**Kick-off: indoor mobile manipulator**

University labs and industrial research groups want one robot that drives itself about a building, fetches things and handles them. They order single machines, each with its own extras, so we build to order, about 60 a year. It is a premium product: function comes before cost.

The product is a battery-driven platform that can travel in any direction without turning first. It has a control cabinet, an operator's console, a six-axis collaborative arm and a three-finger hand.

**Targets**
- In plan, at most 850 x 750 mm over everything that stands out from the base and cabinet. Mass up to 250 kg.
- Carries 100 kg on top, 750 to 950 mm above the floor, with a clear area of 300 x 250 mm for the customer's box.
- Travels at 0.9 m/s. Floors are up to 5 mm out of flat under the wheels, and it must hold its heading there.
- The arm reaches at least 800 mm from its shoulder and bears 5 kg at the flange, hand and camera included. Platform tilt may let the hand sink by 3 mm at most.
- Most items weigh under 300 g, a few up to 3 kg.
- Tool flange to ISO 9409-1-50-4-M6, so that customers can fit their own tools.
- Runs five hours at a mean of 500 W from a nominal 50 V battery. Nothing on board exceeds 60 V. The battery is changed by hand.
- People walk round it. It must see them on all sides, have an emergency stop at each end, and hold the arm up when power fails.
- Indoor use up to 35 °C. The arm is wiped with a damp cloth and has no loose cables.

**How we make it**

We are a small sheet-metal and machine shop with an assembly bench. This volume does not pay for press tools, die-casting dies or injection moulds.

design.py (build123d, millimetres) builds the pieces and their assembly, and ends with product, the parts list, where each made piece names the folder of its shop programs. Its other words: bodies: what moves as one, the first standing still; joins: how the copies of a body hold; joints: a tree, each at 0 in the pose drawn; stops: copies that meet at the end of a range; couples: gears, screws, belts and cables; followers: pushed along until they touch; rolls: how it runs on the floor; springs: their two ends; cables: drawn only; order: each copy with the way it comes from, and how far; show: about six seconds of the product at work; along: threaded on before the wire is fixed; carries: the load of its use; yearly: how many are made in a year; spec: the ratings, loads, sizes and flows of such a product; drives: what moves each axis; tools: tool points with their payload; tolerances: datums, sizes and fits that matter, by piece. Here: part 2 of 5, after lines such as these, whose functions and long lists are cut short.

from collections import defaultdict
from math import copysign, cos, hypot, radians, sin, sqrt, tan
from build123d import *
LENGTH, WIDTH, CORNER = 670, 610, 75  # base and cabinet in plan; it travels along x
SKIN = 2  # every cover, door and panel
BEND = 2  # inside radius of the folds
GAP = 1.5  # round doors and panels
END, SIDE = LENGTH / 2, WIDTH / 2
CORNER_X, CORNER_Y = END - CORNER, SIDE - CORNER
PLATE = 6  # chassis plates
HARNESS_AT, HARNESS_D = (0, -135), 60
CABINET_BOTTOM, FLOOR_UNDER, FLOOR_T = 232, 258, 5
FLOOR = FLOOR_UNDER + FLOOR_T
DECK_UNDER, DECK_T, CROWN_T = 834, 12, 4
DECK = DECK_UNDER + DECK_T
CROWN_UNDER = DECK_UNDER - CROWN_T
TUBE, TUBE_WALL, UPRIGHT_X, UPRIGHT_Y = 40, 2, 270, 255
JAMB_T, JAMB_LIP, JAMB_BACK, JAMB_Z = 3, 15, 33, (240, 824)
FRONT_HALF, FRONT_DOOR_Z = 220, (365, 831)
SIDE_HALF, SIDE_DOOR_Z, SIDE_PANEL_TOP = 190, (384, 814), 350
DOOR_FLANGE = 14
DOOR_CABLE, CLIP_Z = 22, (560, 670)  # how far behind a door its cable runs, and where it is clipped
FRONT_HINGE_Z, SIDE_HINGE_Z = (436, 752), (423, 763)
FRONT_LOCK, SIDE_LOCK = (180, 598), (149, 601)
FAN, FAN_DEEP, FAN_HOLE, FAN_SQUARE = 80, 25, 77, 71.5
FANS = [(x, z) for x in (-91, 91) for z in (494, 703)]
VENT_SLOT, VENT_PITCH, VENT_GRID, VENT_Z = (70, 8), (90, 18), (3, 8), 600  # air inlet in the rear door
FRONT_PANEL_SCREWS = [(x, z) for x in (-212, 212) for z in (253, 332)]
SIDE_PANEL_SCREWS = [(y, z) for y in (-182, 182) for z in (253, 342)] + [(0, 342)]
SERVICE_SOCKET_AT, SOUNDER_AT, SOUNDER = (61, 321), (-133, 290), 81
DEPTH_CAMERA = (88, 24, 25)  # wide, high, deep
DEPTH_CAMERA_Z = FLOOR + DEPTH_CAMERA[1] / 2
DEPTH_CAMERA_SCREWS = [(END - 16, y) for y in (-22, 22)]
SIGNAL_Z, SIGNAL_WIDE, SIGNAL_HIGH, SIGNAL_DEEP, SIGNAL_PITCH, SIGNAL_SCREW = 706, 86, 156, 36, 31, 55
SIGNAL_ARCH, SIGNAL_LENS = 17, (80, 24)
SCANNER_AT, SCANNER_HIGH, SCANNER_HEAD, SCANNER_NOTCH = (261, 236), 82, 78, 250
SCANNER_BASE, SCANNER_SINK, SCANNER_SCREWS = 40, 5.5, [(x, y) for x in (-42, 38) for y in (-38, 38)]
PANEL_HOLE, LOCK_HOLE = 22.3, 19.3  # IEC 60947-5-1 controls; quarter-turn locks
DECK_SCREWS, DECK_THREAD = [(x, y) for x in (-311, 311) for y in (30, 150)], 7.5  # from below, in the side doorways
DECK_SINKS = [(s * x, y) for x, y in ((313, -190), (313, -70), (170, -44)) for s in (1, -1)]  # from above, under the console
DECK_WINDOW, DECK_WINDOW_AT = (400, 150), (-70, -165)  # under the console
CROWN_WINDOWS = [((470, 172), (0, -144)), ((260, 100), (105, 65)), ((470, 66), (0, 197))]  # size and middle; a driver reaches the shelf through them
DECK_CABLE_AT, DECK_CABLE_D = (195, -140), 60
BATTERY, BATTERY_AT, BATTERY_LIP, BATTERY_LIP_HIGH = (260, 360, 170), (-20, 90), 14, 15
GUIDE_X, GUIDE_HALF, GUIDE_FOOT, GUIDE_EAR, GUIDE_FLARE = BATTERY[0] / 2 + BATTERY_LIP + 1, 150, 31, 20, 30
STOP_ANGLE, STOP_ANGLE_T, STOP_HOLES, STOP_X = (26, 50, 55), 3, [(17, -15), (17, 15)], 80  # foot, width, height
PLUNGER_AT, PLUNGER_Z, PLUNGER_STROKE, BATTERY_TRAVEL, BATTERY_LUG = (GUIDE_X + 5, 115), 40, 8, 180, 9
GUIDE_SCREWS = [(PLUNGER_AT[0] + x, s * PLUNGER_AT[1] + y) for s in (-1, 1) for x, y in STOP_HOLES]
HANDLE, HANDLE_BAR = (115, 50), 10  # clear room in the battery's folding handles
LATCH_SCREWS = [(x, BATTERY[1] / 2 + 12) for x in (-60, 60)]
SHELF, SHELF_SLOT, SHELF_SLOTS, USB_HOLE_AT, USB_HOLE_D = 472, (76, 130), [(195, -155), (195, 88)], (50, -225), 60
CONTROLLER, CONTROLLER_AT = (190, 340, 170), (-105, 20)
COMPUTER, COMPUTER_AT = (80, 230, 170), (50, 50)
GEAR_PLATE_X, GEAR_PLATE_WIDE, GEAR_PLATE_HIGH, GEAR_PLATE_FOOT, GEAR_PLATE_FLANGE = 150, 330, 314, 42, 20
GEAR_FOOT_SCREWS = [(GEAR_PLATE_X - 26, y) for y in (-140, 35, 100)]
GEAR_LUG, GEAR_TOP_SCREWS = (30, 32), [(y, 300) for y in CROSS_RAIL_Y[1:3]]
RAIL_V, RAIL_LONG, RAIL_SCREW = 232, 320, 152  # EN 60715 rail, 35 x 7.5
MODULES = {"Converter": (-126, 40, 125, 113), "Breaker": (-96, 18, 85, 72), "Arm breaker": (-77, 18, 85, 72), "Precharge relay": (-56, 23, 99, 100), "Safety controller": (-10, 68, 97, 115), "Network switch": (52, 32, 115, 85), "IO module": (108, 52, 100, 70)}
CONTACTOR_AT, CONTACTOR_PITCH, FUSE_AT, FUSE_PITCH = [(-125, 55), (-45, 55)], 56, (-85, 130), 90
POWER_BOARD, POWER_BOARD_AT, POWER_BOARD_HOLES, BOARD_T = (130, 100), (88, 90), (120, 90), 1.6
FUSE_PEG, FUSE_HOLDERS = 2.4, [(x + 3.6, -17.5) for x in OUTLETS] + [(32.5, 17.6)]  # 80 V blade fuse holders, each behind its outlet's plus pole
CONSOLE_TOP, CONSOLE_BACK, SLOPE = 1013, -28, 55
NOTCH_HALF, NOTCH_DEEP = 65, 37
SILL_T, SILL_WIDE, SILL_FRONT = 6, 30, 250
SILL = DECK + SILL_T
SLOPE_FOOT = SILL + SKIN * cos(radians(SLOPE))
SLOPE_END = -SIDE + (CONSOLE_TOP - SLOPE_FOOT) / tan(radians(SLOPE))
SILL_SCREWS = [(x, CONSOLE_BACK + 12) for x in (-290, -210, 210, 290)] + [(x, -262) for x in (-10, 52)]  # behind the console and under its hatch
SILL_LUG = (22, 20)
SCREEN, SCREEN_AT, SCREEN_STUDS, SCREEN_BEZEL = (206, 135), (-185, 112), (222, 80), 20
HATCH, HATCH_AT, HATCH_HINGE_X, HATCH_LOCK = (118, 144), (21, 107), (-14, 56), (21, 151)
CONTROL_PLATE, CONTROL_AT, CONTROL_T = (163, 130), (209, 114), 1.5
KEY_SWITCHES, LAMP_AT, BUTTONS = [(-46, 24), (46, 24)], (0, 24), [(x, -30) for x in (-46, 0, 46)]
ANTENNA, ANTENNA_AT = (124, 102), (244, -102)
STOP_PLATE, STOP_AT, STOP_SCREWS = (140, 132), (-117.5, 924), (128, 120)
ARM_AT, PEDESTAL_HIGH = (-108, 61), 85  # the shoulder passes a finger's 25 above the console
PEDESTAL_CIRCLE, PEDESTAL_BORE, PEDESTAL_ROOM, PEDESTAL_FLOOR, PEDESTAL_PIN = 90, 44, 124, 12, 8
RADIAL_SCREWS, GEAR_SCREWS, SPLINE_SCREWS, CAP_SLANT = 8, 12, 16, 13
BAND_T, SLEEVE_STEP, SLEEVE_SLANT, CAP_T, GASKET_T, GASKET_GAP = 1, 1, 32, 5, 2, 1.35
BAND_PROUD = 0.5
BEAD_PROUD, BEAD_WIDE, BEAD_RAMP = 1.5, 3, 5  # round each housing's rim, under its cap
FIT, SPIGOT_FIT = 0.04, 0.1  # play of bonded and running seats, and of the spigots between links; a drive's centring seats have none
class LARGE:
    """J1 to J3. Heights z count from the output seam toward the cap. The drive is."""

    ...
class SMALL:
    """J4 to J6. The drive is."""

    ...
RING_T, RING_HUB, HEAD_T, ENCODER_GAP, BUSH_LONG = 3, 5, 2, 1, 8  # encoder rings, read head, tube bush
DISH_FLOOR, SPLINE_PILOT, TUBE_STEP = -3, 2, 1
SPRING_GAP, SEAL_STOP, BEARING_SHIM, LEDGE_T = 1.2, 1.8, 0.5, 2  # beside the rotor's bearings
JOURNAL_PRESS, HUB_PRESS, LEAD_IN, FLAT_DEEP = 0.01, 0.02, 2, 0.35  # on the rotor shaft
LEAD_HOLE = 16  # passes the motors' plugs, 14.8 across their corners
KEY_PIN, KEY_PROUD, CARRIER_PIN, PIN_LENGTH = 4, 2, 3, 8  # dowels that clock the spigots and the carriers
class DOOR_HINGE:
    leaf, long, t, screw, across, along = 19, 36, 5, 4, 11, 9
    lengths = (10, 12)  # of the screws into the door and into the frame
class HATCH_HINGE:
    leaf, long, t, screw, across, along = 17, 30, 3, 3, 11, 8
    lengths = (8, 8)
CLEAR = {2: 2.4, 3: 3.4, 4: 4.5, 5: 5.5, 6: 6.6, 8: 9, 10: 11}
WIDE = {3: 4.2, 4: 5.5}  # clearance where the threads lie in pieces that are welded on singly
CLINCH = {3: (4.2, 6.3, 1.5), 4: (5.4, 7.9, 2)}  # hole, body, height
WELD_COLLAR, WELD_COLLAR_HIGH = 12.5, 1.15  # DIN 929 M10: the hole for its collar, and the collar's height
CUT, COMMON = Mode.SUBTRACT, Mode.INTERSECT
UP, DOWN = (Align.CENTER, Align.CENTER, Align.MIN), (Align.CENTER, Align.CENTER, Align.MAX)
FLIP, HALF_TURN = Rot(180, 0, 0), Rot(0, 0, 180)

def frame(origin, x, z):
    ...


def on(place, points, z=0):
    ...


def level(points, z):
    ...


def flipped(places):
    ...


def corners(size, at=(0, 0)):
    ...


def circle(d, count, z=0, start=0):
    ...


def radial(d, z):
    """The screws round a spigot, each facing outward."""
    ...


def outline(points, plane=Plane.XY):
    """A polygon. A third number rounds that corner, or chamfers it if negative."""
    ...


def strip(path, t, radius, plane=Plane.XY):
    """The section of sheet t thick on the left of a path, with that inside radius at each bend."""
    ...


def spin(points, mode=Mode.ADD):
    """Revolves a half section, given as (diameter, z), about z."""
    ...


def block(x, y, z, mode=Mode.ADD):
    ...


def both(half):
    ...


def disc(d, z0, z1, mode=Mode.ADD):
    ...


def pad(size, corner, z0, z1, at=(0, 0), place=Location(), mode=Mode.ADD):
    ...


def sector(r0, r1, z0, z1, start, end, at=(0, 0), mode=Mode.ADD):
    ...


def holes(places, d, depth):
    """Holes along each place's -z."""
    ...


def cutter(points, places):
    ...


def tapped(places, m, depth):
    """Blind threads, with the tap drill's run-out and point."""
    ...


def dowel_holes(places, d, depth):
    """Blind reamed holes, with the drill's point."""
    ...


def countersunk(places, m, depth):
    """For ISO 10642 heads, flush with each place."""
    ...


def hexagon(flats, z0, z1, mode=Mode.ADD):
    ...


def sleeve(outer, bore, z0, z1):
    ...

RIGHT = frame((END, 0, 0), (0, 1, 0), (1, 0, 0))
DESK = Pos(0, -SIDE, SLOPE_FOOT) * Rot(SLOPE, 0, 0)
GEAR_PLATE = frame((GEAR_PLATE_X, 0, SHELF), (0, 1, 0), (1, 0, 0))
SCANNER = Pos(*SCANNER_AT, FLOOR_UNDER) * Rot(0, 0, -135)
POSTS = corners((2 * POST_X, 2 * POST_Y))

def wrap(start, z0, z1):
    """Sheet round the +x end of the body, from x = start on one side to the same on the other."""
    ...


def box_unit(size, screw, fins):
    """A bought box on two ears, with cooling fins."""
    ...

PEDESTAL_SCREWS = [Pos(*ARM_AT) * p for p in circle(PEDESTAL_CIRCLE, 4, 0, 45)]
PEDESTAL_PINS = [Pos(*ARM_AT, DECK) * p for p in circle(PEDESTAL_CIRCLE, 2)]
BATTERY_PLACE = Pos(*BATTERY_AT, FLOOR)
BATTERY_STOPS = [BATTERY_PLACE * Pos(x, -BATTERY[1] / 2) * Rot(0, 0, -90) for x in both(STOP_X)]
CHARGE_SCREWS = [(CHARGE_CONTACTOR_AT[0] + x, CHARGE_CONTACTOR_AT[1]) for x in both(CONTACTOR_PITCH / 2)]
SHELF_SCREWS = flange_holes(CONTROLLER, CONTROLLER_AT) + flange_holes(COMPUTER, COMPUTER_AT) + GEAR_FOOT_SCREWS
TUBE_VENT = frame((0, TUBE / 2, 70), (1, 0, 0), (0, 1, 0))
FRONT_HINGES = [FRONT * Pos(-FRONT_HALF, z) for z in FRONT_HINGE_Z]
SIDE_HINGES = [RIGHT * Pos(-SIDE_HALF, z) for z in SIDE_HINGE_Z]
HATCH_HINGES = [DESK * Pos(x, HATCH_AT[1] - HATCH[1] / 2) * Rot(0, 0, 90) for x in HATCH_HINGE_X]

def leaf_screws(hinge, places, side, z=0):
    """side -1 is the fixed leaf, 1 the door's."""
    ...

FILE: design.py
def plan_plate(z0, z1, front_half, front_inset, side_inset):
    """A plate that fills the shells' corners and stands back from the doors."""
    pad((LENGTH - 2 * SKIN, WIDTH - 2 * SKIN), CORNER - SKIN, z0, z1)
    for s in both(1):
        block(both(front_half), (s * (SIDE - front_inset), s * SIDE), (z0, z1), CUT)
        block((s * (END - side_inset), s * END), both(SIDE_HALF + JAMB_BACK + 2), (z0, z1), CUT)


def make_cabinet_floor():
    with BuildPart() as floor:
        plan_plate(FLOOR_UNDER, FLOOR, END, SKIN + JAMB_T, SKIN + JAMB_T)
        holes(level([HARNESS_AT], FLOOR), HARNESS_D, FLOOR_T)
        holes(level(POSTS, FLOOR), CLEAR[10], FLOOR_T)
        pad((190, 270), 20, FLOOR_UNDER, FLOOR, BATTERY_AT, mode=CUT)
        for turn in (Location(), HALF_TURN):
            holes([turn * p for p in on(SCANNER, SCANNER_SCREWS, FLOOR_T)], 5, FLOOR_T)
            holes([turn * scanner_cable()], 16, FLOOR_T)
            holes([turn * p for p in level(DEPTH_CAMERA_SCREWS, FLOOR)], CLEAR[4], FLOOR_T)
            holes(on(BATTERY_PLACE * turn, GUIDE_SCREWS), 5, FLOOR_T)
        holes(on(BATTERY_PLACE, LATCH_SCREWS), 6, FLOOR_T)
        holes([p for place in BATTERY_STOPS for p in on(place, STOP_HOLES)], 5, FLOOR_T)
        holes(level(CHARGE_SCREWS, FLOOR), 4, FLOOR_T)
    return floor.part


def scanner_cable():
    return SCANNER * Pos(36, 0, FLOOR_T)


def make_crown_plate():
    with BuildPart() as plate:
        plan_plate(CROWN_UNDER, DECK_UNDER, FRONT_HALF + JAMB_BACK, DOOR_FLANGE + 4, SKIN)
        for size, middle in CROWN_WINDOWS:
            pad(size, 15, CROWN_UNDER, DECK_UNDER, middle, mode=CUT)
        holes(level([ARM_AT], DECK_UNDER), PEDESTAL_BORE, CROWN_T)
        holes([Pos(0, 0, DECK_UNDER) * p for p in PEDESTAL_SCREWS], WELD_COLLAR, CROWN_T)
        holes(level(DECK_SCREWS, DECK_UNDER), 6.2, CROWN_T)
        holes(level(DECK_SINKS, DECK_UNDER), 5, CROWN_T)
    return plate.part


def make_gear_lug():
    top = CROWN_UNDER - TUBE - SHELF
    with BuildPart() as lug:
        block(both(GEAR_LUG[0] / 2), (top - GEAR_LUG[1], top), (-SKIN - PLATE, -SKIN))
        holes([Pos(0, GEAR_TOP_SCREWS[0][1], -SKIN)], 5, PLATE)
    return lug.part


def frame_tube(length):
    with BuildPart() as tube:
        pad((TUBE, TUBE), 2 * TUBE_WALL, 0, length)
        pad((TUBE - 2 * TUBE_WALL, TUBE - 2 * TUBE_WALL), TUBE_WALL, 0, length, mode=CUT)
        holes([TUBE_VENT], 6.5, TUBE_WALL + 1)
    return tube.part


def make_upright():
    return frame_tube(CROWN_UNDER - TUBE - FLOOR)


def make_side_rail():
    return frame_tube(2 * UPRIGHT_Y + TUBE)


def make_cross_rail():
    return frame_tube(2 * UPRIGHT_X - TUBE)


def make_shelf():
    x, y = UPRIGHT_X - TUBE / 2, UPRIGHT_Y + TUBE / 2 - 5
    with BuildPart() as shelf:
        extrude(strip([(x, SHELF - 30), (x, SHELF), (-x, SHELF), (-x, SHELF - 30)], SKIN, BEND, Plane.XZ), y, both=True)
        edge = y + SKIN + BEND
        extrude(strip([(edge, SHELF - 30), (edge, SHELF), (-edge, SHELF), (-edge, SHELF - 30)], SKIN, BEND, Plane.YZ), x - 8, both=True)
        holes(level([USB_HOLE_AT], SHELF), USB_HOLE_D, SKIN)
        for spot in SHELF_SLOTS:
            pad(SHELF_SLOT, 10, SHELF - SKIN, SHELF, spot, mode=CUT)
        holes(level(SHELF_SCREWS, SHELF), CLINCH[4][0], SKIN)
    return shelf.part


def make_cabinet_shell():
    with BuildPart() as shell:
        wrap(FRONT_HALF, CABINET_BOTTOM, DECK_UNDER - 1)
        block((END - 5, END), both(SIDE_HALF), (SIDE_DOOR_Z[0] - GAP, SIDE_DOOR_Z[1] + GAP), CUT)
        block((END - 5, END), both(SIDE_HALF), (CABINET_BOTTOM, SIDE_PANEL_TOP), CUT)
        sector(CORNER - 5, CORNER + 5, CABINET_BOTTOM, SCANNER_NOTCH, 6, 84, (CORNER_X, CORNER_Y), CUT)
        holes(leaf_screws(DOOR_HINGE, SIDE_HINGES + [HALF_TURN * p for p in FRONT_HINGES], -1), WIDE[4], SKIN)
    return shell.part


def make_front_jamb():
    lip = FRONT_HALF - JAMB_LIP
    with BuildPart() as jamb:
        block((lip, FRONT_HALF + JAMB_BACK), JAMB_Z, both(JAMB_T / 2))
        block((lip, FRONT_HALF + 1), (FRONT_DOOR_Z[0] - 4, FRONT_DOOR_Z[0] + 7), both(JAMB_T), CUT)
        hinges = [Pos(FRONT_HALF, z, JAMB_T / 2) * HALF_TURN for z in FRONT_HINGE_Z]
        holes(leaf_screws(DOOR_HINGE, hinges, -1), CLINCH[4][0], JAMB_T)
        for z in FRONT_HINGE_Z:
            block((lip, FRONT_HALF - 6), (z - 15, z + 15), both(JAMB_T), CUT)
        holes(level(FRONT_PANEL_SCREWS[2:], JAMB_T / 2), 3, JAMB_T)
    return jamb.part


def make_side_jamb():
    lip, (low, high), z = SIDE_HALF - JAMB_LIP, SIDE_DOOR_Z, (-SKIN - JAMB_T, -SKIN)
    with BuildPart() as jamb:
        block(both(SIDE_HALF + JAMB_BACK), (JAMB_Z[0], CROWN_UNDER - 2), z)
        block(both(lip), (JAMB_Z[0], SIDE_PANEL_TOP - JAMB_LIP), z, CUT)
        block(both(lip), (low, high), z, CUT)
        for edge in (low + 2, high - 2):
            block(both(SIDE_HALF + 1), (edge - 5, edge + 5), z, CUT)
        for v in SIDE_HINGE_Z:
            block((-SIDE_HALF + 6, -lip), (v - 15, v + 15), z, CUT)
        holes(leaf_screws(DOOR_HINGE, [Pos(-SIDE_HALF, v, -SKIN) for v in SIDE_HINGE_Z], -1), CLINCH[4][0], JAMB_T)
        holes(level(SIDE_PANEL_SCREWS, -SKIN), 3, JAMB_T)
    return jamb.part


def door_blank(half, z, hinges, lock):
    """A door with its top and bottom folded in, as seen from outside."""
    extrude(strip([(z[1], -DOOR_FLANGE), (z[1], 0), (z[0], 0), (z[0], -DOOR_FLANGE)], SKIN, BEND, Plane.YZ), half - GAP, both=True)
    holes(leaf_screws(DOOR_HINGE, [Pos(-half, v) for v in hinges], 1), CLINCH[4][0], SKIN)
    lock_hole(Pos(*lock))


def lock_hole(place):
    with BuildSketch(Plane(place)) as sketch:
        Circle(LOCK_HOLE / 2)
        Rectangle(16.3, LOCK_HOLE, mode=COMMON)
    extrude(sketch.sketch, -SKIN, mode=CUT)


def make_fan_door():
    with BuildPart() as door:
        door_blank(FRONT_HALF, FRONT_DOOR_Z, FRONT_HINGE_Z, FRONT_LOCK)
        holes(level(FANS, 0), FAN_HOLE, SKIN)
        holes(level([p for at in FANS for p in corners((FAN_SQUARE, FAN_SQUARE), at)], 0), CLEAR[3], SKIN)
    return door.part


def make_rear_door():
    with BuildPart() as door:
        door_blank(FRONT_HALF, (CABINET_BOTTOM, FRONT_DOOR_Z[1]), FRONT_HINGE_Z, FRONT_LOCK)
        with BuildSketch():
            with Locations((0, VENT_Z)):
                with GridLocations(*VENT_PITCH, *VENT_GRID):
                    SlotOverall(*VENT_SLOT)
        extrude(amount=-SKIN, mode=CUT)
    return door.part


def make_side_door():
    with BuildPart() as door:
        door_blank(SIDE_HALF, SIDE_DOOR_Z, SIDE_HINGE_Z, SIDE_LOCK)
        holes(level([(0, SIGNAL_Z + v) for v in both(SIGNAL_SCREW)], 0), CLEAR[4], SKIN)
        holes([Pos(0, SIGNAL_Z)], 14, SKIN)
    return door.part


def make_front_panel():
    with BuildPart() as panel:
        block(both(FRONT_HALF - 0.5), (CABINET_BOTTOM, FRONT_DOOR_Z[0] - GAP), (-SKIN, 0))
        holes(level(FRONT_PANEL_SCREWS, 0), WIDE[3], SKIN)
        holes([Pos(*SERVICE_SOCKET_AT)], PANEL_HOLE, SKIN)
    return panel.part


def side_panel(sounder):
    with BuildPart() as panel:
        block(both(SIDE_HALF - 0.5), (CABINET_BOTTOM, SIDE_PANEL_TOP - 0.5), (-SKIN, 0))
        holes(level(SIDE_PANEL_SCREWS, 0), WIDE[3], SKIN)
        with BuildSketch():
            with Locations((0, DEPTH_CAMERA_Z)):
                SlotOverall(DEPTH_CAMERA[0] + 1.5, DEPTH_CAMERA[1] + 1.5)
        extrude(amount=-SKIN, mode=CUT)
        if sounder:
            holes([Pos(*SOUNDER_AT)], PANEL_HOLE, SKIN)
    return panel.part


def make_sounder_panel():
    return side_panel(True)


def make_side_panel():
    return side_panel(False)


def make_deck():
    with BuildPart() as deck:
        pad((LENGTH, WIDTH), CORNER, DECK_UNDER, DECK)
        holes(level([ARM_AT], DECK), PEDESTAL_BORE, DECK_T)
        holes(level([DECK_CABLE_AT], DECK), DECK_CABLE_D, DECK_T)
        pad(DECK_WINDOW, 20, DECK_UNDER, DECK, DECK_WINDOW_AT, mode=CUT)
        holes([Pos(0, 0, DECK) * p for p in PEDESTAL_SCREWS], CLEAR[10], DECK_T)
        holes(PEDESTAL_PINS, PEDESTAL_PIN, DECK_T)
        holes(level(SILL_SCREWS, DECK), 5, DECK_T)
        countersunk(level(DECK_SINKS, DECK), 5, DECK_T)
        tapped(flipped(level(DECK_SCREWS, DECK_UNDER)), 5, DECK_THREAD)
    return deck.part


def hinge_leaf(hinge, side):
    """The pin lies along y, a leaf's thickness above the door. side -1 has the pin and the middle knuckle."""
    t, half, third = hinge.t, hinge.long / 2, hinge.long / 6
    with BuildPart() as leaf:
        block((side * 0.2, side * hinge.leaf), both(half), (0, t))
        fillet(leaf.edges().filter_by(Axis.Z).sort_by(Axis.X)[::side][-2:], 3)
        with Locations(Pos(0, 0, t) * Rot(90, 0, 0)):
            disc(2 * t + 0.4, -half, half, CUT)
        for y0, y1 in [both(third - 0.1)] if side < 0 else [(-half, -third), (third, half)]:
            with Locations(Pos(0, 0, t) * Rot(-90, 0, 0)):
                disc(2 * t - 0.4, y0, y1)
            block((side * 0.2, side * 1.5 * t), (y0, y1), (0, t))
        with Locations(Pos(0, 0, t) * Rot(90, 0, 0)):
            disc(0.8 * t, -half, half) if side < 0 else disc(0.8 * t + 0.1, -half, half, CUT)
        countersunk(leaf_screws(hinge, [Location()], side, t), hinge.screw, t)
    return leaf.part


def make_door_hinge_fixed():
    return hinge_leaf(DOOR_HINGE, -1)


def make_door_hinge_leaf():
    return hinge_leaf(DOOR_HINGE, 1)


def make_hatch_hinge_fixed():
    return hinge_leaf(HATCH_HINGE, -1)


def make_hatch_hinge_leaf():
    return hinge_leaf(HATCH_HINGE, 1)


LOCK_DEEP, CAM_T, CAM_REACH, CAM_PLAY = 12, 2.5, 36, 0.6


def make_lock_body():
    with BuildPart() as body:
        disc(19, -LOCK_DEEP, 0)
        block(both(8), both(10), (-LOCK_DEEP, 0), COMMON)
        spin([(0, 0), (28, 0), (28, 7, -2), (0, 7)])
        disc(12.1, -LOCK_DEEP, 7, CUT)
    return body.part


def make_lock_plug():
    with BuildPart() as plug:
        disc(12, -LOCK_DEEP - 0.5, 7)
        block(both(3), both(3), (-LOCK_DEEP - CAM_T - 0.3, -LOCK_DEEP))
        block(both(0.8), both(4), (2, 7), CUT)
        holes([Pos(0, 0, -LOCK_DEEP - CAM_T - 0.3) * FLIP], 4, 8)
    return plug.part


def make_lock_cam():
    back, catch = -LOCK_DEEP - 0.5 - CAM_T, -SKIN - JAMB_T - CAM_PLAY - CAM_T
    with BuildPart() as cam:
        extrude(strip([(-9, back), (15, back), (21, catch), (CAM_REACH, catch)], CAM_T, 1, Plane.XZ), 8, both=True)
        block(both(3.05), both(3.05), (back, back + CAM_T), CUT)
    return cam.part

def make_fan():
    with BuildPart() as blade:
        with Locations(Pos(25, 0, -12) * Rot(40, 0, 0)):
            Box(22, 20, 1.2)
    with BuildPart() as fan:
        pad((FAN, FAN), 4, -FAN_DEEP, 0)
        disc(FAN_HOLE - 1, -FAN_DEEP, 0, CUT)
        disc(34, -FAN_DEEP, -2)
        with Locations((0, 0, -FAN_DEEP)):
            Box(FAN - 2, 4, 2, align=UP)
            Box(4, FAN - 2, 2, align=UP)
        with PolarLocations(0, 7):
            add(blade.part)
        holes(level(corners((FAN_SQUARE, FAN_SQUARE)), 0), 3, 10)
    return fan.part


def signal_section(deep, v0, v1, mode=Mode.ADD):
    with BuildSketch(Plane.XZ.offset(-v0)) as sketch:
        Ellipse(SIGNAL_WIDE / 2 + (deep - SIGNAL_DEEP) / 4, deep)
        Rectangle(2 * SIGNAL_WIDE, 2 * deep, align=(Align.CENTER, Align.MIN), mode=COMMON)
    extrude(sketch.sketch, v1 - v0, dir=(0, 1, 0), mode=mode)


def make_signal_light():
    with BuildPart() as body:
        signal_section(SIGNAL_DEEP, -SIGNAL_HIGH, SIGNAL_HIGH)
        with BuildSketch():  # both ends are arched
            with BuildLine():
                x, y = SIGNAL_WIDE / 2 + 1, SIGNAL_HIGH / 2
                for s in both(1):
                    ThreePointArc((s * x, s * y), (0, s * (y + SIGNAL_ARCH)), (-s * x, s * y))
                    Line((s * x, y), (s * x, -y))
            make_face()
        extrude(amount=SIGNAL_DEEP + 1, mode=COMMON)
        holes(flipped(level([(0, v) for v in both(SIGNAL_SCREW)], 0)), 4, 10)
        disc(12, -8, 0)
    return body.part


def make_signal_lens():
    with BuildPart() as lens:
        with BuildSketch(Plane.XY.offset(12)):
            SlotOverall(*SIGNAL_LENS)
        extrude(amount=SIGNAL_DEEP)
        signal_section(SIGNAL_DEEP + 6, *both(SIGNAL_PITCH), COMMON)
        signal_section(SIGNAL_DEEP, *both(SIGNAL_PITCH), CUT)
    return lens.part


def neck(d, long):
    """The threaded body of a panel fitting."""
    disc(d, -12, 0)
    disc(d - 3, -long, -12)


def make_sounder():
    with BuildPart() as sounder:
        pad((SOUNDER, SOUNDER), 5, 0, 12)
        with Locations(Pos(0, 0, 12) * Rot(0, 0, 45)):
            with GridLocations(13, 0, 8, 1):
                Box(6, 2 * SOUNDER, 4, align=DOWN, mode=CUT)
        neck(22, 24)
    return sounder.part


def make_service_socket():
    with BuildPart() as socket:
        spin([(0, 0), (30, 0), (30, 2.5, -1), (0, 2.5)])
        neck(22, 26)
    return socket.part


def make_charge_socket():
    with BuildPart() as socket:
        spin([(0, 0), (42, 0), (42, 4), (34, 4), (34, 14, -2), (0, 14)])
        neck(22, 28)
    return socket.part


def make_depth_camera():
    wide, high, deep = DEPTH_CAMERA
    with BuildPart() as camera:
        with BuildSketch():
            SlotOverall(wide, high)
        extrude(amount=-deep)
        holes(level([(x, 0) for x in (-28, -12, 12, 28)], 0), 9, 0.5)
        holes(depth_camera_holes(), 4, 8)
    return camera.part


def depth_camera_holes():
    return [frame((y, -DEPTH_CAMERA[1] / 2, x - END), (1, 0, 0), (0, -1, 0)) for x, y in DEPTH_CAMERA_SCREWS]


def make_scanner():
    """Hung by its base; -x looks out of the corner."""
    with BuildPart() as scanner:
        extrude(outline([(-56, -50, -15), (50, -50, 4), (50, 50, 4), (-56, 50, -15)]), SCANNER_BASE, dir=(0, 0, -1))
        spin([(0, -SCANNER_BASE), (SCANNER_HEAD + 6, -SCANNER_BASE), (SCANNER_HEAD + 6, -46), (SCANNER_HEAD, -46), (SCANNER_HEAD - 4, 8 - SCANNER_HIGH), (SCANNER_HEAD, 8 - SCANNER_HIGH), (SCANNER_HEAD, -SCANNER_HIGH, -2), (0, -SCANNER_HIGH)])
        holes(level(SCANNER_SCREWS, 0), CLEAR[5], SCANNER_BASE)
        holes(flipped(level(SCANNER_SCREWS, -SCANNER_BASE)), 9.5, SCANNER_SINK)
    return scanner.part


# ================================================================ Inside the cabinet
def folded_handle(place):
    """A bail that lies flat on the place, toward +y from its hinges."""
    wide, deep = HANDLE
    pad((wide + 2 * HANDLE_BAR, deep + HANDLE_BAR), 4, 0, HANDLE_BAR, (0, (deep + HANDLE_BAR) / 2), place)
    pad((wide, deep + 1), 0, 0, HANDLE_BAR, (0, (deep - 1) / 2), place, CUT)


def make_battery():
    wide, long, high = BATTERY
    catch, z = PLUNGER_AT[1] - 3 - BATTERY_TRAVEL, SKIN + PLUNGER_Z
    with BuildPart() as pack:
        pad((wide, long), 6, 0, high)
        pad((wide + 2 * BATTERY_LIP, long - 12), 6, 0, BATTERY_LIP_HIGH)
        pad((150, 44), 3, 0, 4, (0, long / 2))
        pad((HANDLE[0] + 35, HANDLE[1] + 40), 6, high - 12, high, (0, 38), mode=CUT)
        folded_handle(Pos(0, 0, high - 12))  # over its centre of mass
        folded_handle(frame((0, long / 2, high - 30), (1, 0, 0), (0, 1, 0)))
        lug = [(-wide / 2, catch), (-wide / 2 - BATTERY_LUG, catch), (-wide / 2 - BATTERY_LUG, catch - 10), (-wide / 2, catch - 45)]
        extrude(outline(lug, Plane.XY.offset(z)), 7, both=True)  # lifts the plunger going in, and meets it coming out
        block((60, 110), (-long / 2 - 20, -long / 2), (high - 60, high - 35))  # plug
        holes(level(LATCH_SCREWS, 4), 8, 4)
    return pack.part


def make_battery_guide():
    """Ears flare its mouth sideways and upward; it has them at both ends, and so serves both sides."""
    x, lift, lip, root = GUIDE_X, BATTERY_LIP_HIGH + 1, GUIDE_X - BATTERY_LIP + 1, GUIDE_HALF + 3
    end, flare = root + GUIDE_EAR * cos(radians(GUIDE_FLARE)), GUIDE_EAR * sin(radians(GUIDE_FLARE))
    with BuildPart() as guide:
        extrude(strip([(lip, lift), (x, lift), (x, 0), (x + GUIDE_FOOT, 0)], SKIN, BEND, Plane.XZ), GUIDE_HALF, both=True)
        extrude(strip([(x + flare, end), (x, root), (x, -root), (x + flare, -end)], SKIN, BEND, Plane.XY.offset(SKIN + BEND)), lift - SKIN - 2 * BEND, dir=(0, 0, 1))
        extrude(strip([(-end, lift + flare), (-root, lift), (root, lift), (end, lift + flare)], SKIN, BEND, Plane.YZ.offset(lip)), x - BEND - lip, dir=(1, 0, 0))
        for s in both(1):
            ear = Plane(Pos(lip, s * root, lift) * Rot(s * GUIDE_FLARE, 0, 0))
            extrude(outline([(0, s * 3), (7, s * GUIDE_EAR), (0, s * GUIDE_EAR)], ear), SKIN, both=True, mode=CUT)
        holes(level(GUIDE_SCREWS, SKIN), CLEAR[5], SKIN)
    return guide.part


PLUNGER_SEAT = Pos(STOP_ANGLE_T, 0, PLUNGER_Z) * Rot(0, 90, 0)


def make_battery_stop():
    """Two are the battery's seat, and the third carries the plunger."""
    foot, wide, high = STOP_ANGLE
    with BuildPart() as angle:
        extrude(strip([(0, high), (0, 0), (foot, 0)], STOP_ANGLE_T, STOP_ANGLE_T, Plane.XZ), wide / 2, both=True)
        holes(level(STOP_HOLES, STOP_ANGLE_T), CLEAR[5], STOP_ANGLE_T)
        holes([PLUNGER_SEAT], 12.2, STOP_ANGLE_T)
    return angle.part


def make_plunger_body():
    with BuildPart() as body:
        hexagon(14, 0, 8)
        disc(12, -12, 0)
        disc(6.1, -12, 8, CUT)
        disc(9.1, -10, PLUNGER_STROKE - 7, CUT)
    return body.part


def make_plunger_pin():
    with BuildPart() as pin:
        spin([(0, -21), (6, -21, -0.8), (6, -9), (9, -9), (9, -7), (6, -7), (6, 8), (12, 8), (12, 16), (20, 20), (20, 26, 2), (0, 26)])
    return pin.part


def make_slot_trim():
    with BuildPart() as trim:
        pad([v + 4 for v in SHELF_SLOT], 12, -SKIN - 1, 1)
        pad([v + 4 for v in SHELF_SLOT], 12, -SKIN, 0, mode=CUT)
        pad(SHELF_SLOT, 10, -SKIN, 0)
        pad([v - 3 for v in SHELF_SLOT], 8.5, -SKIN - 1, 1, mode=CUT)
    return trim.part


def make_cable_clip():
    """On a door's back; its eye lies along y."""
    with BuildPart() as clip:
        pad((19, 19), 2, -SKIN - 2, -SKIN)
        block(both(4), both(3), (-DOOR_CABLE - 4, -SKIN))
        with Locations(Pos(0, 0, -DOOR_CABLE) * Rot(90, 0, 0)):
            disc(4.2, -3, 3, CUT)
    return clip.part


def make_arm_controller():
    return box_unit(CONTROLLER, 4, 8)


def make_computer():
    return box_unit(COMPUTER, 4, 6)


def gear_plate_holes():
    pairs = [(at, CONTACTOR_PITCH) for at in CONTACTOR_AT] + [(FUSE_AT, FUSE_PITCH), ((0, RAIL_V), 2 * RAIL_SCREW)]
    return [[(u + du, v) for du in both(pitch / 2)] for (u, v), pitch in pairs]


def make_gear_plate():
    with BuildPart() as plate:
        u, w = GEAR_PLATE_WIDE / 2, -GEAR_PLATE_FLANGE
        extrude(strip([(GEAR_PLATE_HIGH, 0), (0, 0), (0, -GEAR_PLATE_FOOT)], SKIN, BEND, Plane.YZ), u - SKIN - BEND, both=True)
        extrude(strip([(u, w), (u, 0), (-u, 0), (-u, w)], SKIN, BEND, Plane.XZ.offset(-GEAR_PLATE_HIGH)), GEAR_PLATE_HIGH - 10, dir=(0, -1, 0))
        holes(level(GEAR_TOP_SCREWS, 0), 7, SKIN)
        holes([GEAR_PLATE.inverse() * p for p in level(GEAR_FOOT_SCREWS, SHELF + SKIN)], CLEAR[4], SKIN)
        holes(level([p for pair in gear_plate_holes() for p in pair], 0), CLINCH[4][0], SKIN)
        holes(level(corners(POWER_BOARD_HOLES, POWER_BOARD_AT), 0), CLINCH[3][0], SKIN)
    return plate.part


def make_din_rail():
    with BuildPart() as rail:
        half = [(13.5, 0), (13.5, 6.5), (17.5, 6.5), (17.5, 7.5), (12.5, 7.5), (12.5, 1)]
        extrude(outline(half + [(-y, z) for y, z in half[::-1]], Plane.YZ), RAIL_LONG / 2, both=True)
        holes(level([(x, 0) for x in both(RAIL_SCREW)], 1), CLEAR[4], 1)
    return rail.part


def rail_module(name):
    _, wide, high, deep = MODULES[name]
    with BuildPart() as module:
        block(both(wide / 2), both(high / 2), (3, deep))
        block(both(wide / 2), both(14), (3, 7.5), CUT)
        block(both(wide / 2), both(17.5), (6.5, 7.5), CUT)
        for s in both(1):  # terminal steps
            block(both(wide / 2), (s * (high / 2 - 14), s * high / 2), (deep - 16, deep), CUT)
    return module.part


def make_converter():
    return rail_module("Converter")


def make_breaker():
    return rail_module("Breaker")


def make_arm_breaker():
    return rail_module("Arm breaker")


def make_precharge_relay():
    return rail_module("Precharge relay")


def make_safety_controller():
    return rail_module("Safety controller")


def make_network_switch():
    return rail_module("Network switch")


def make_io_module():
    return rail_module("IO module")


def make_contactor():
    with BuildPart() as contactor:
        pad((CONTACTOR_PITCH + 14, 24), 6, 0, 4)
        disc(44, 0, 56)
        with Locations((0, -11, 56), (0, 11, 56)):
            disc(8, 0, 12)
        holes(level([(x, 0) for x in both(CONTACTOR_PITCH / 2)], 4), CLEAR[4], 4)
    return contactor.part


def make_main_fuse():
    with BuildPart() as holder:
        pad((FUSE_PITCH + 14, 30), 4, 0, 4)
        pad((FUSE_PITCH - 14, 30), 4, 0, 30)
        holes(level([(x, 0) for x in both(FUSE_PITCH / 2)], 4), CLEAR[4], 4)
    return holder.part


def make_power_board():
    with BuildPart() as board:
        pad(POWER_BOARD, 3, 0, BOARD_T)
        holes(level(corners(POWER_BOARD_HOLES), BOARD_T), 3.2, BOARD_T)
        holes(level(FUSE_HOLDERS, BOARD_T), FUSE_PEG, BOARD_T)
    return board.part


# ================================================================ Console
CONTROLS = DESK * Pos(*CONTROL_AT)
CONTROL_HOLES = [(KEY_SWITCHES + BUTTONS, PANEL_HOLE), ([LAMP_AT], 12.2)]


def console_back(inset):
    """The back wall in plan, from +x to -x, round the notch."""
    lean = inset * tan(radians(22.5))
    half = [(END - SKIN, CONSOLE_BACK - inset), (NOTCH_HALF + NOTCH_DEEP + lean, CONSOLE_BACK - inset), (NOTCH_HALF + lean, CONSOLE_BACK - NOTCH_DEEP - inset)]
    return half + [(-x, y) for x, y in half[::-1]]


def make_console_sill():
    with BuildPart() as sill:
        pad((LENGTH - 2 * SKIN, WIDTH - 2 * SKIN), CORNER - SKIN, DECK, SILL)
        block(both(SILL_FRONT - 0.3), (-SIDE, -SIDE + SKIN), (DECK, SILL))
        extrude(outline(console_back(0) + [(-END, SIDE), (END, SIDE)], Plane.XY.offset(DECK)), SILL_T, dir=(0, 0, 1), mode=CUT)
        x, back = END - SKIN - SILL_WIDE, console_back(SILL_WIDE)
        extrude(outline([(x, -SIDE + SILL_WIDE, 45), (x, back[0][1], 5), *back[1:-1], (-x, back[0][1], 5), (-x, -SIDE + SILL_WIDE, 45)], Plane.XY.offset(DECK)), SILL_T, dir=(0, 0, 1), mode=CUT)
        for x, y in SILL_SCREWS:
            pad((SILL_LUG[0], 2 * SILL_LUG[1]), 8, DECK, SILL, (x, y - SILL_LUG[1] / 2))
        holes(level(SILL_SCREWS, SILL), 6.2, SILL_T)
    return sill.part


def make_console_back():
    with BuildPart() as wall:
        extrude(strip(console_back(0), SKIN, BEND, Plane.XY.offset(SILL)), CONSOLE_TOP - SKIN - SILL, dir=(0, 0, 1))
    return wall.part


def cheek(side):
    rise, under = tan(radians(SLOPE)), SKIN * sin(radians(SLOPE))
    knee, tail = -SIDE + under + (CONSOLE_TOP - SKIN - SILL) / rise, SILL - 0.03
    with BuildPart() as sheet:
        extrude(strip([(SILL_FRONT, -SIDE), (END, -SIDE), (END, CONSOLE_BACK)], SKIN, CORNER - SKIN, Plane.XY.offset(DECK)), CONSOLE_TOP - SKIN - DECK, dir=(0, 0, 1))
        block((SILL_FRONT, CORNER_X), (-SIDE, -SIDE + SKIN), (tail, CONSOLE_TOP), CUT)
        # The top edge follows the desk's underside, cut square to the sheet
        edge = [(angle, tail + rise * (CORNER * (1 - cos(radians(angle))) - under * sin(radians(angle)) ** 2)) for angle in range(0, 91, 6)]
        loft([outline([(CORNER - 4, z), (CORNER + 2, z), (CORNER + 2, CONSOLE_TOP), (CORNER - 4, CONSOLE_TOP)], Plane(Pos(CORNER_X, -CORNER_Y) * Rot(0, 0, angle - 90) * Plane.XZ.location)) for angle, z in edge], mode=CUT)
        top = [(-CORNER_Y, edge[-1][1]), (knee, CONSOLE_TOP - SKIN, BEND + 0.2), (CONSOLE_BACK, CONSOLE_TOP - SKIN), (CONSOLE_BACK, CONSOLE_TOP + 1), (-CORNER_Y, CONSOLE_TOP + 1)]
        extrude(outline(top, Plane.YZ.offset(END - 4)), 6, dir=(1, 0, 0), mode=CUT)
        pad([v - 30 for v in STOP_PLATE], 5, -SKIN, 0, STOP_AT, RIGHT, CUT)
        holes(on(RIGHT, corners(STOP_SCREWS, STOP_AT)), CLINCH[3][0], SKIN)
        if side < 0:
            mirror(about=Plane.YZ, mode=Mode.REPLACE)
    return sheet.part


def make_right_cheek():
    return cheek(1)


def make_left_cheek():
    return cheek(-1)


def make_console_hood():
    long_axis = CORNER / cos(radians(SLOPE))
    with BuildPart() as hood:
        extrude(strip([(CONSOLE_BACK, CONSOLE_TOP), (SLOPE_END, CONSOLE_TOP), (-SIDE, SLOPE_FOOT)], SKIN, BEND, Plane.YZ), END, both=True)
        with BuildSketch(Plane(DESK)):  # the desk's corners follow the cheeks
            with Locations(*[(s * (END - CORNER / 2 + 0.5), long_axis / 2 - 0.5) for s in both(1)]):
                Rectangle(CORNER + 1, long_axis + 1)
            with Locations(*[(x, long_axis) for x in both(CORNER_X)]):
                Ellipse(CORNER, long_axis, mode=CUT)
        extrude(amount=-SKIN, mode=CUT)
        extrude(outline(console_back(0)[1:-1], Plane.XY.offset(CONSOLE_TOP)), SKIN, dir=(0, 0, -1), mode=CUT)
        for x in both(ANTENNA_AT[0]):
            pad([v + 1 for v in ANTENNA], 1, CONSOLE_TOP - SKIN, CONSOLE_TOP, (x, ANTENNA_AT[1]), mode=CUT)
        pad([v + 1 for v in SCREEN], 1, -SKIN, 0, SCREEN_AT, DESK, CUT)
        pad([v + GAP for v in HATCH], 1, -SKIN, 0, HATCH_AT, DESK, CUT)
        holes(on(DESK, corners(SCREEN_STUDS, SCREEN_AT)), 3, SKIN)
        holes(leaf_screws(HATCH_HINGE, HATCH_HINGES, -1), CLINCH[3][0], SKIN)
        for places, d in CONTROL_HOLES:
            holes(on(CONTROLS, places), d, SKIN)
    return hood.part


def make_hatch():
    with BuildPart() as hatch:
        pad(HATCH, 1, -SKIN, 0, HATCH_AT)
        holes(leaf_screws(HATCH_HINGE, [DESK.inverse() * p for p in HATCH_HINGES], 1), CLINCH[3][0], SKIN)
        lock_hole(Pos(*HATCH_LOCK) * Rot(0, 0, 90))
    return hatch.part


def make_hatch_stop():
    with BuildPart() as stop:
        pad((HATCH[0] + 20, 17), 2, -SKIN - JAMB_T, -SKIN, (HATCH_AT[0], HATCH_AT[1] + HATCH[1] / 2 + 1))
    return stop.part


def make_control_plate():
    with BuildPart() as plate:
        pad(CONTROL_PLATE, 1, 0, CONTROL_T)
        for places, d in CONTROL_HOLES:
            holes(level(places, CONTROL_T), d, CONTROL_T)
    return plate.part


def make_stop_plate():
    with BuildPart() as plate:
        pad(STOP_PLATE, 1, 0, CONTROL_T)
        holes(level(corners(STOP_SCREWS), CONTROL_T), CLEAR[3], CONTROL_T)
        holes([Pos(0, 0, CONTROL_T)], PANEL_HOLE, CONTROL_T)
    return plate.part


def make_screen():
    with BuildPart() as screen:
        pad(SCREEN, 1, -28, 0)
        pad([v - 2 * SCREEN_BEZEL for v in SCREEN], 1, -1.5, 0, mode=CUT)
        pad((SCREEN_STUDS[0] + 12, SCREEN_STUDS[1] + 20), 3, -SKIN - 2, -SKIN)
        holes(level(corners(SCREEN_STUDS), -SKIN), CLEAR[3], 2)
    return screen.part


def make_antenna():
    with BuildPart() as antenna:
        pad(ANTENNA, 1, -SKIN, 0)
        pad([v + 16 for v in ANTENNA], 3, -14, -SKIN)
    return antenna.part


def make_push_button():
    with BuildPart() as button:
        spin([(0, 0), (26, 0), (26, 6, -2), (18, 6), (18, 4), (16, 4), (16, 6.5, -1), (0, 6.5)])
        neck(22, 36)
    return button.part


def make_key_switch():
    with BuildPart() as switch:
        spin([(0, 0), (26, 0), (26, 9, -2), (0, 9)])
        extrude(outline([(-4, 9), (4, 9), (4, 15), (10, 18, 3), (10, 33, 6), (-10, 33, 6), (-10, 18, 3), (-4, 15)], Plane.XZ), 1, both=True)
        neck(22, 36)
    return switch.part


def make_pilot_lamp():
    with BuildPart() as lamp:
        spin([(0, 0), (14, 0), (14, 2.5, -1), (0, 2.5)])
        neck(12, 24)
    return lamp.part


def make_stop_button():
    with BuildPart() as button:
        spin([(0, 0), (29, 0), (29, 12), (22, 12), (22, 20), (40, 20, 1), (40, 31, 5), (0, 33)])
        neck(22, 44)
    return button.part


def make_stop_guard():
    with BuildPart() as guard:
        for wall, floor, mode in ((0, 0, Mode.ADD), (4, 2, CUT)):  # arched above and below, flat at the sides
            with BuildSketch(Plane.XY.offset(floor)):
                Circle(38 - wall)
                Rectangle(60 - 2 * wall, 76, mode=COMMON)
            extrude(amount=42 - floor, mode=mode)
        extrude(outline([(-20, 20, 4), (20, 20, 4), (34, 43), (-34, 43)], Plane.YZ), 32, both=True, mode=CUT)
        block(both(9), (-40, -20), (28, 43), CUT)
        holes([Pos(0, 0, 2)], PANEL_HOLE, 2)
    return guard.part


# ================================================================ Arm
def branch(j):
    """The face of a housing's side socket, z outward."""
    return Pos(j.reach, 0, j.axis) * Rot(0, 90, 0)


def band_seat(j):
    return j.branch - 2 * BAND_T


def socket_screws(j):
    return radial(band_seat(j) - 0.6, -j.band / 2)


def socket(j, place):
    """The female half of a link joint: a bore, a seat for the band, the radial screws, and a slot for the spigot's dowel."""
    cutter([(0, 1), (j.socket + 3, 1), (j.socket, -0.5), (j.socket, -j.spigot - 1), (0, -j.spigot - 1)], [place])
    cutter([(band_seat(j), 1), (j.branch + 14, 1), (j.branch + 14, -j.band), (band_seat(j), -j.band)], [place])
    countersunk([place * p for p in socket_screws(j)], j.radial_screw[0], (band_seat(j) - j.socket) / 2 + 1)
    wide, deep = key_slot(j)
    pad((j.branch - j.socket, wide), 0, -deep, 1, ((band_seat(j) + j.socket) / 4, 0), place, CUT)


def key_slot(j):
    """Its width and depth."""
    return KEY_PIN + SPIGOT_FIT, (j.band + KEY_PIN + 1) / 2


def key_pin(j):
    """On a spigot's skin, z outward."""
    return Pos(j.socket / 2, 0, -j.band / 2) * Rot(0, 90, 0)


def spigot_holes(j, place):
    wall = (j.socket - j.dish) / 2
    holes([place * p for p in radial(j.socket, -j.band / 2)], j.radial_screw[0], wall + 1)
    holes([place * key_pin(j)], KEY_PIN, wall + 1)


def band(j, outer):
    return sleeve(outer + BAND_PROUD, j.band_bore, 0.2 - j.band, -0.2)


def make_large_band():
    return band(LARGE, LARGE.branch)


def make_small_band():
    return band(SMALL, SMALL.branch)


def make_foot_band():
    return band(LARGE, LARGE.barrel - 1)


def cap_seam(j, lift=0):
    """The slanted plane between housing and cap."""
    return Pos(0, 0, j.top - j.cap_deep) * Rot(0, -CAP_SLANT, 0) * Pos(0, 0, lift)


def tee(j):
    """A housing's skin, longer than it is finished."""
    with BuildPart() as skin:
        with Locations(Pos(0, 0, j.axis) * HALF_TURN):
            Cylinder(j.barrel / 2, 2 * j.barrel)
        with Locations(branch(j)):
            disc(j.branch, -j.reach, j.blend)
        fillet(skin.edges().filter_by(GeomType.BSPLINE), j.blend)
        if j.sleeve:  # a slanted step round the back of the barrel
            with BuildPart(mode=Mode.PRIVATE) as step:
                with Locations(Pos(0, 0, j.sleeve) * Rot(0, -SLEEVE_SLANT, 0)):
                    Box(2 * j.barrel, 2 * j.barrel, 2 * j.barrel, align=DOWN)
                block((-2, 2 * j.barrel), both(j.barrel), both(3 * j.barrel), CUT)
                with Locations((1.3 * SLEEVE_STEP, 0, 0)):
                    disc(j.barrel + 0.6 * SLEEVE_STEP, -3 * j.barrel, j.barrel, CUT)
            add(step.part, mode=CUT)
        bead = j.barrel + 2 * BEAD_PROUD
        for lift, d in ((-BEAD_WIDE - BEAD_RAMP, j.barrel - 1), (-BEAD_WIDE, bead), (j.cap_deep / 2, bead)):
            with BuildSketch(Plane(Pos(0, 0, lift) * cap_seam(j))):
                Ellipse(d / 2 / cos(radians(CAP_SLANT)), d / 2)
        loft(ruled=True)
    return skin.part


def tee_room(j, stock=0, past=2):
    """The cored room in a housing; stock is left where it is bored."""
    with BuildPart() as room:
        with Locations(branch(j)):
            disc(j.socket - 5, -j.reach, past)
        disc(j.barrel - 2, -past, j.z_ring + 2, CUT)
        spin([(0, -past), (j.gear - 2 * stock, -past), (j.gear - 2 * stock, j.z_seat - stock), (j.carrier + 1.5 - 2 * stock, j.z_seat - stock),
              (j.carrier + 1.5 - 2 * stock, j.z_ring), (j.room, j.z_ring, 3), (j.room, j.top + past), (0, j.top + past)])
    return room.part


HOUSING_FRONT = 0.5


def gear_screws(j, z):
    return flipped(circle(j.gear_circle, GEAR_SCREWS, z, 180 / GEAR_SCREWS))


def carrier_pin(j):
    return Pos(-j.gear_circle / 2, 0, j.z_seat)


def spline_screws(j, z):
    return flipped(circle(j.spline_circle, SPLINE_SCREWS, z))


def housing(j):
    with BuildPart() as casting:
        add(tee(j))
        block((-j.barrel, j.reach), both(j.barrel), (HOUSING_FRONT, j.top), COMMON)
        with Locations(cap_seam(j)):
            disc(3 * j.barrel, 0, j.barrel, CUT)
        add(tee_room(j), mode=CUT)
        spin([(0, 0), (j.gear + 2, 0), (j.gear - 1, 1.5), (0, 1.5)], CUT)
        socket(j, branch(j))
        holes(gear_screws(j, j.z_seat), j.gear_screw[0], j.z_ring - j.z_seat + 3)
        dowel_holes([carrier_pin(j) * FLIP], CARRIER_PIN + 0.1, PIN_LENGTH / 2 + 1)
    return casting.part


def make_large_housing():
    return housing(LARGE)


def make_small_housing():
    return housing(SMALL)


def posts(j, z):
    return circle(j.post_circle, j.posts, z, j.post_start)


NOTCH_SINK, NOTCH_WIDE = 2, 7


def cap_blank(j):
    low = j.top - j.cap_deep - j.barrel / 2 * tan(radians(CAP_SLANT))
    with BuildPart() as cup:
        spin([(0, j.top), (j.barrel - 4, j.top, j.cap_edge), (j.barrel - 2.5, low), (j.room, low), (j.room, j.top - CAP_T, 1), (0, j.top - CAP_T)])
    return cup.part


def cap(j):
    with BuildPart() as lid:
        add(cap_blank(j))
        with Locations(cap_seam(j, GASKET_GAP)):
            disc(3 * j.barrel, -j.barrel, 0, CUT)
        with BuildSketch(Plane.XY.offset(j.top)):
            with PolarLocations(j.post_circle / 2 + 8, j.posts, j.post_start):
                SlotCenterToCenter(16, NOTCH_WIDE)
        extrude(amount=-NOTCH_SINK, mode=CUT)
        holes(posts(j, j.top), CLEAR[3], CAP_T)
    return lid.part


def make_large_cap():
    return cap(LARGE)


def make_small_cap():
    return cap(SMALL)


def gasket(j):
    stretch = 1 / cos(radians(CAP_SLANT))
    with BuildPart() as ring:
        with BuildSketch():
            Ellipse((j.barrel - 3) / 2 * stretch, (j.barrel - 3) / 2)
            Ellipse(j.room / 2 * stretch, j.room / 2, mode=CUT)
        extrude(amount=GASKET_T)
    return ring.part


def make_large_gasket():
    return gasket(LARGE)


def make_small_gasket():
    return gasket(SMALL)


def tube_seats(j):
    """The output tube's diameters in the flange and the bush, and under the encoder ring; z of its shoulder on the flange."""
    return j.tube - TUBE_STEP, j.tube - 2 * TUBE_STEP, j.z_spline - j.shaft_seal_wide - 1.5


def output_flange(j):
    spigot, rim, seal, (seat, _, shoulder) = j.socket - SPIGOT_FIT, j.z_spline + 2, j.z_spline - j.shaft_seal_wide, tube_seats(j)
    with BuildPart() as flange:
        spin([(j.dish, -j.spigot, -0.5), (spigot, -j.spigot, -0.7), (spigot, 0), (j.gear - 1.2, 0), (j.gear - 1.2, 1.5), (j.land, 1.5), (j.land, rim, -0.5),
              (j.spline, rim, -0.4), (j.spline, j.z_spline), (j.nose_seal, j.z_spline, -0.4), (j.nose_seal, seal), (j.nose + 2, seal), (j.nose + 2, shoulder),
              (seat, shoulder), (seat, DISH_FLOOR, -0.4), (j.dish, DISH_FLOOR, 0.4)])
        holes(spline_screws(j, DISH_FLOOR), CLEAR[j.spline_screw[0]], j.z_spline - DISH_FLOOR)
        spigot_holes(j, Location())
    return flange.part


def make_large_output_flange():
    return output_flange(LARGE)


def make_small_output_flange():
    return output_flange(SMALL)


def encoder_z(j):
    """Undersides of the motor ring, the read head and the output ring."""
    first = j.z_brake + j.brake_high + ENCODER_GAP
    return first, first + RING_T + ENCODER_GAP, first + RING_T + HEAD_T + 2 * ENCODER_GAP


def shaft_end(j):
    return encoder_z(j)[0] + RING_T + j.clip_t + 0.1 + j.clip_edge


def output_tube(j):
    """Its shoulders set the output ring's gap over the read head."""
    (seat, ring, shoulder), bore, z = tube_seats(j), j.tube - 2 * j.tube_wall, encoder_z(j)[2]
    journal, end = shaft_end(j) - BUSH_LONG - 2, z + RING_T + RING_HUB
    with BuildPart() as tube:
        spin([(bore, DISH_FLOOR), (seat - FIT, DISH_FLOOR, -0.3), (seat - FIT, shoulder), (j.tube, shoulder), (j.tube, journal), (seat - FIT, journal),
              (seat - FIT, z), (ring - FIT / 2, z), (ring - FIT / 2, end, -0.3), (bore, end)])
    return tube.part


def make_large_output_tube():
    return output_tube(LARGE)


def make_small_output_tube():
    return output_tube(SMALL)


def rear_screws(j, z):
    return [Rot(0, 0, angle) * Pos(j.carrier_circle / 2, 0, z) for angle in j.rear_angles]


def brake_screws(j, z):
    return circle(j.brake_circle, 3, z, 60)


def seal_seat(j):
    """Where the shaft seal begins and ends."""
    end = j.z_front_bearing - SPRING_GAP - SEAL_STOP
    return end - j.shaft_seal_wide, end


def carrier(j):
    """The front bearing floats in it, and the wave spring presses that toward the rear one."""
    (low, high), seat, stop = seal_seat(j), j.front.bearing_d, j.seal_d - 2
    nose, ledge, floor = low - 1, j.z_front_bearing - SPRING_GAP, j.z_front_bearing + j.front.bearing_wide + 1
    with BuildPart() as cup:
        spin([(j.seal_d, nose, -0.4), (seat + 8, nose, -1), (seat + 8, j.z_carrier), (j.gear, j.z_carrier, -0.4), (j.gear, j.z_seat, -0.6), (j.carrier, j.z_seat),
              (j.carrier, j.z_rear, -0.5), (j.stator, j.z_rear, -0.5), (j.stator, j.z_stator[0]), (j.stator - 4, j.z_stator[0]), (j.stator - 4, floor), (seat, floor, -0.4), (seat, ledge),
              (stop, ledge), (stop, high), (j.seal_d, high)])
        holes(gear_screws(j, j.z_carrier), CLEAR[j.gear_screw[0]] - 0.2, j.z_seat - j.z_carrier)
        holes([carrier_pin(j)], CARRIER_PIN, j.z_seat - j.z_carrier)
        tapped(rear_screws(j, j.z_rear), 3, 8)
    return cup.part


def make_large_carrier():
    return carrier(LARGE)


def make_small_carrier():
    return carrier(SMALL)


def lead_hole(j):
    """It passes the stator's plug; the leads then rise outside the brake."""
    return Rot(0, 0, -j.lead_angle) * Pos(j.lead_circle / 2, 0, j.z_brake)

def rear_flange(j):
    """The brake's flange clamps the rear bearing against its ledge, which holds the rotor both ways."""
    b, pilot, ledge = j.rear, j.z_rear - 2, j.z_rear_bearing - BEARING_SHIM
    with BuildPart() as flange:
        spin([(b.ledge, ledge - LEDGE_T, -0.4), (j.air_gap - 0.5, ledge - LEDGE_T), (j.air_gap - 0.5, pilot), (j.stator, pilot, -0.5), (j.stator, j.z_rear), (j.room - 3, j.z_rear, -0.4),
              (j.room - 3, j.z_brake, -0.4), (b.bearing_d, j.z_brake, -0.4), (b.bearing_d, ledge), (b.ledge, ledge)])
        holes(rear_screws(j, j.z_brake), CLEAR[3], j.z_brake - j.z_rear)
        holes(posts(j, j.z_brake) + brake_screws(j, j.z_brake), 3, j.z_brake - pilot)
        holes([lead_hole(j)], LEAD_HOLE, j.z_brake - pilot)
    return flange.part


def make_large_rear_flange():
    return rear_flange(LARGE)


def make_small_rear_flange():
    return rear_flange(SMALL)


def shaft_flat(j):
    """From the axis to the flats under the pressed wave generator and the bonded brake hub and motor ring. They lie outside the nose's land."""
    return j.hub / 2 - FLAT_DEEP


def flat_bore(j, z0, z1):
    with BuildSketch(Plane.XY.offset(z0)) as sketch:
        Circle(j.hub / 2)
        with Locations((shaft_flat(j), 0)):
            Rectangle(2, j.hub, align=(Align.MIN, Align.CENTER), mode=CUT)
    extrude(sketch.sketch, z1 - z0, mode=CUT)


def clip_grooves(j):
    """Where the two circlips' grooves begin and end."""
    wide, ring = j.clip_t + 0.1, encoder_z(j)[0] + RING_T
    return (j.z_wave - wide, j.z_wave), (ring, ring + wide)


def shaft_nose(j):
    """The land for the seal that shuts the gear's grease out of the hollow shaft."""
    return j.z_spline - j.shaft_seal_wide - 0.5, j.z_spline


def shaft_front(j):
    """From the nose to the front bearing's shoulder, as (diameter, z). Each seat is larger than the one before, and begins with a cone."""
    (tip, land), track, hub, neck, journal = shaft_nose(j), seal_seat(j)[0] - 2, j.hub + HUB_PRESS, j.hub + 1, j.front.journal + JOURNAL_PRESS
    return [(j.nose - 0.6, tip), (j.nose, tip + 0.5), (j.nose, land), (hub, land + (j.hub - j.nose) / 2), (hub, j.z_race), (neck, j.z_race), (neck, track - LEAD_IN), (j.track, track),
            (j.track, j.z_front_bearing - LEAD_IN), (journal, j.z_front_bearing), (journal, j.z_front_bearing + j.front.bearing_wide)]


def rear_cone(j):
    """Where the lead-in to the rear journal begins."""
    return j.z_brake + 2 * (j.rear.journal - j.hub)


def rotor_shaft(j, grooved=True):
    journal, hub, seat, collar, front = j.rear.journal + JOURNAL_PRESS, j.hub - FIT, j.rotor_bore - 0.06, j.rotor_bore + 3, shaft_front(j)[-1][1]
    with BuildPart() as shaft:
        spin([(j.shaft_bore, shaft_nose(j)[0]), *shaft_front(j), (j.front.shoulder, front), (j.front.shoulder, front + 2), (collar, front + 2), (collar, j.z_rotor[0]), (seat, j.z_rotor[0]),
              (seat, j.z_rotor[1], -0.4), (j.rear.shoulder, j.z_rotor[1]), (j.rear.shoulder, j.z_rear_bearing), (journal, j.z_rear_bearing), (journal, j.z_brake), (hub, rear_cone(j)),
              (hub, shaft_end(j), -0.3), (j.shaft_bore, shaft_end(j))])
        for z in clip_grooves(j) if grooved else ():
            add(sleeve(collar, j.clip_groove, *z), mode=CUT)
        for z in ((j.z_spline, j.z_race), (rear_cone(j), j.z_board)):
            block((shaft_flat(j) - FIT / 2, collar), both(collar), z, CUT)
    return shaft.part


def make_large_rotor_shaft():
    return rotor_shaft(LARGE)


def make_small_rotor_shaft():
    return rotor_shaft(SMALL)


# Bought parts of a joint
def make_stator(j):
    return sleeve(j.stator - 0.06, j.air_gap + 1, *j.z_stator)


def make_rotor(j):
    return sleeve(j.air_gap, j.rotor_bore, *j.z_rotor)


def make_wave_generator(j):
    with BuildPart() as cam:
        disc(j.cup - 0.2, j.z_wave, j.z_race)
        flat_bore(j, j.z_wave, j.z_race)
    return cam.part


def make_circlip(j):
    with BuildPart() as clip:
        add(sleeve(j.clip_d, j.clip_groove, 0, j.clip_t))
        block((0, j.clip_d), both(1.5), (0, j.clip_t), CUT)
    return clip.part


def make_flexspline(j):
    brim = j.gear_circle - 10
    with BuildPart() as hat:
        spin([(j.cup, j.z_spline + 1), (j.cup + 1.2, j.z_spline + 1), (j.cup + 1.2, j.z_brim + 0.6), (brim, j.z_brim + 0.6), (brim, j.z_brim), (j.gear, j.z_brim),
              (j.gear, j.z_carrier), (brim, j.z_carrier), (brim, j.z_brim + 1.2), (j.cup, j.z_brim + 1.2)])
        holes(gear_screws(j, j.z_brim), CLEAR[j.gear_screw[0]], j.z_carrier - j.z_brim)
    return hat.part


def make_circular_spline(j):
    with BuildPart() as ring:
        add(sleeve(j.spline, j.cup + 1.5, j.z_spline, j.z_race))
        holes(spline_screws(j, j.z_spline), CLEAR[j.spline_screw[0]], j.z_race - j.z_spline)
    return ring.part


def make_output_bearing_inner(j):
    """Its recess centres the circular spline."""
    with BuildPart() as ring:
        rim = j.z_race - SPLINE_PILOT
        spin([(j.cup + 4, j.z_race), (j.spline, j.z_race), (j.spline, rim, -0.3), (j.race, rim), (j.race, j.z_brim - 1), (j.cup + 4, j.z_brim - 1)])
        holes(spline_screws(j, j.z_race), j.spline_screw[0], j.z_brim - j.z_race)
    return ring.part


def make_output_bearing_outer(j):
    with BuildPart() as ring:
        add(sleeve(j.gear, j.race + 0.1, j.z_race + 1, j.z_brim))
        holes(gear_screws(j, j.z_race + 1), CLEAR[j.gear_screw[0]], j.z_brim - j.z_race)
    return ring.part


def make_output_seal(j):
    with BuildPart() as seal:
        spin([(j.gear, 2), (j.gear, 2 + j.seal_wide), (j.gear - 2, 2 + j.seal_wide), (j.gear - 2, 3.2), (j.land + 3, 3.2), (j.land + 2, 1 + j.seal_wide), (j.land, 1 + j.seal_wide), (j.land + 1.5, 2)])
    return seal.part


def lip_seal(shaft, seat, low, wide):
    with BuildPart() as seal:
        spin([(seat, low), (seat, low + wide), (shaft + 2, low + wide), (shaft + 0.02, low + 1), (shaft + 0.02, low)])
    return seal.part


def make_shaft_seal(j):
    return lip_seal(j.track, j.seal_d, seal_seat(j)[0], j.shaft_seal_wide)


def make_nose_seal(j):
    return lip_seal(j.nose, j.nose_seal, j.z_spline - j.shaft_seal_wide, j.shaft_seal_wide)


def raceway(b, play):
    d, wide = b.journal + 0.32 * (b.bearing_d - b.journal) + play, b.bearing_wide
    return [(d, 0), (d, wide / 2 - 1.5), (d + 1.4, wide / 2), (d, wide / 2 + 1.5), (d, wide)]


def make_bearing_inner(b):
    with BuildPart() as ring:
        spin([(b.journal, 0), *raceway(b, 0), (b.journal, b.bearing_wide)])
    return ring.part
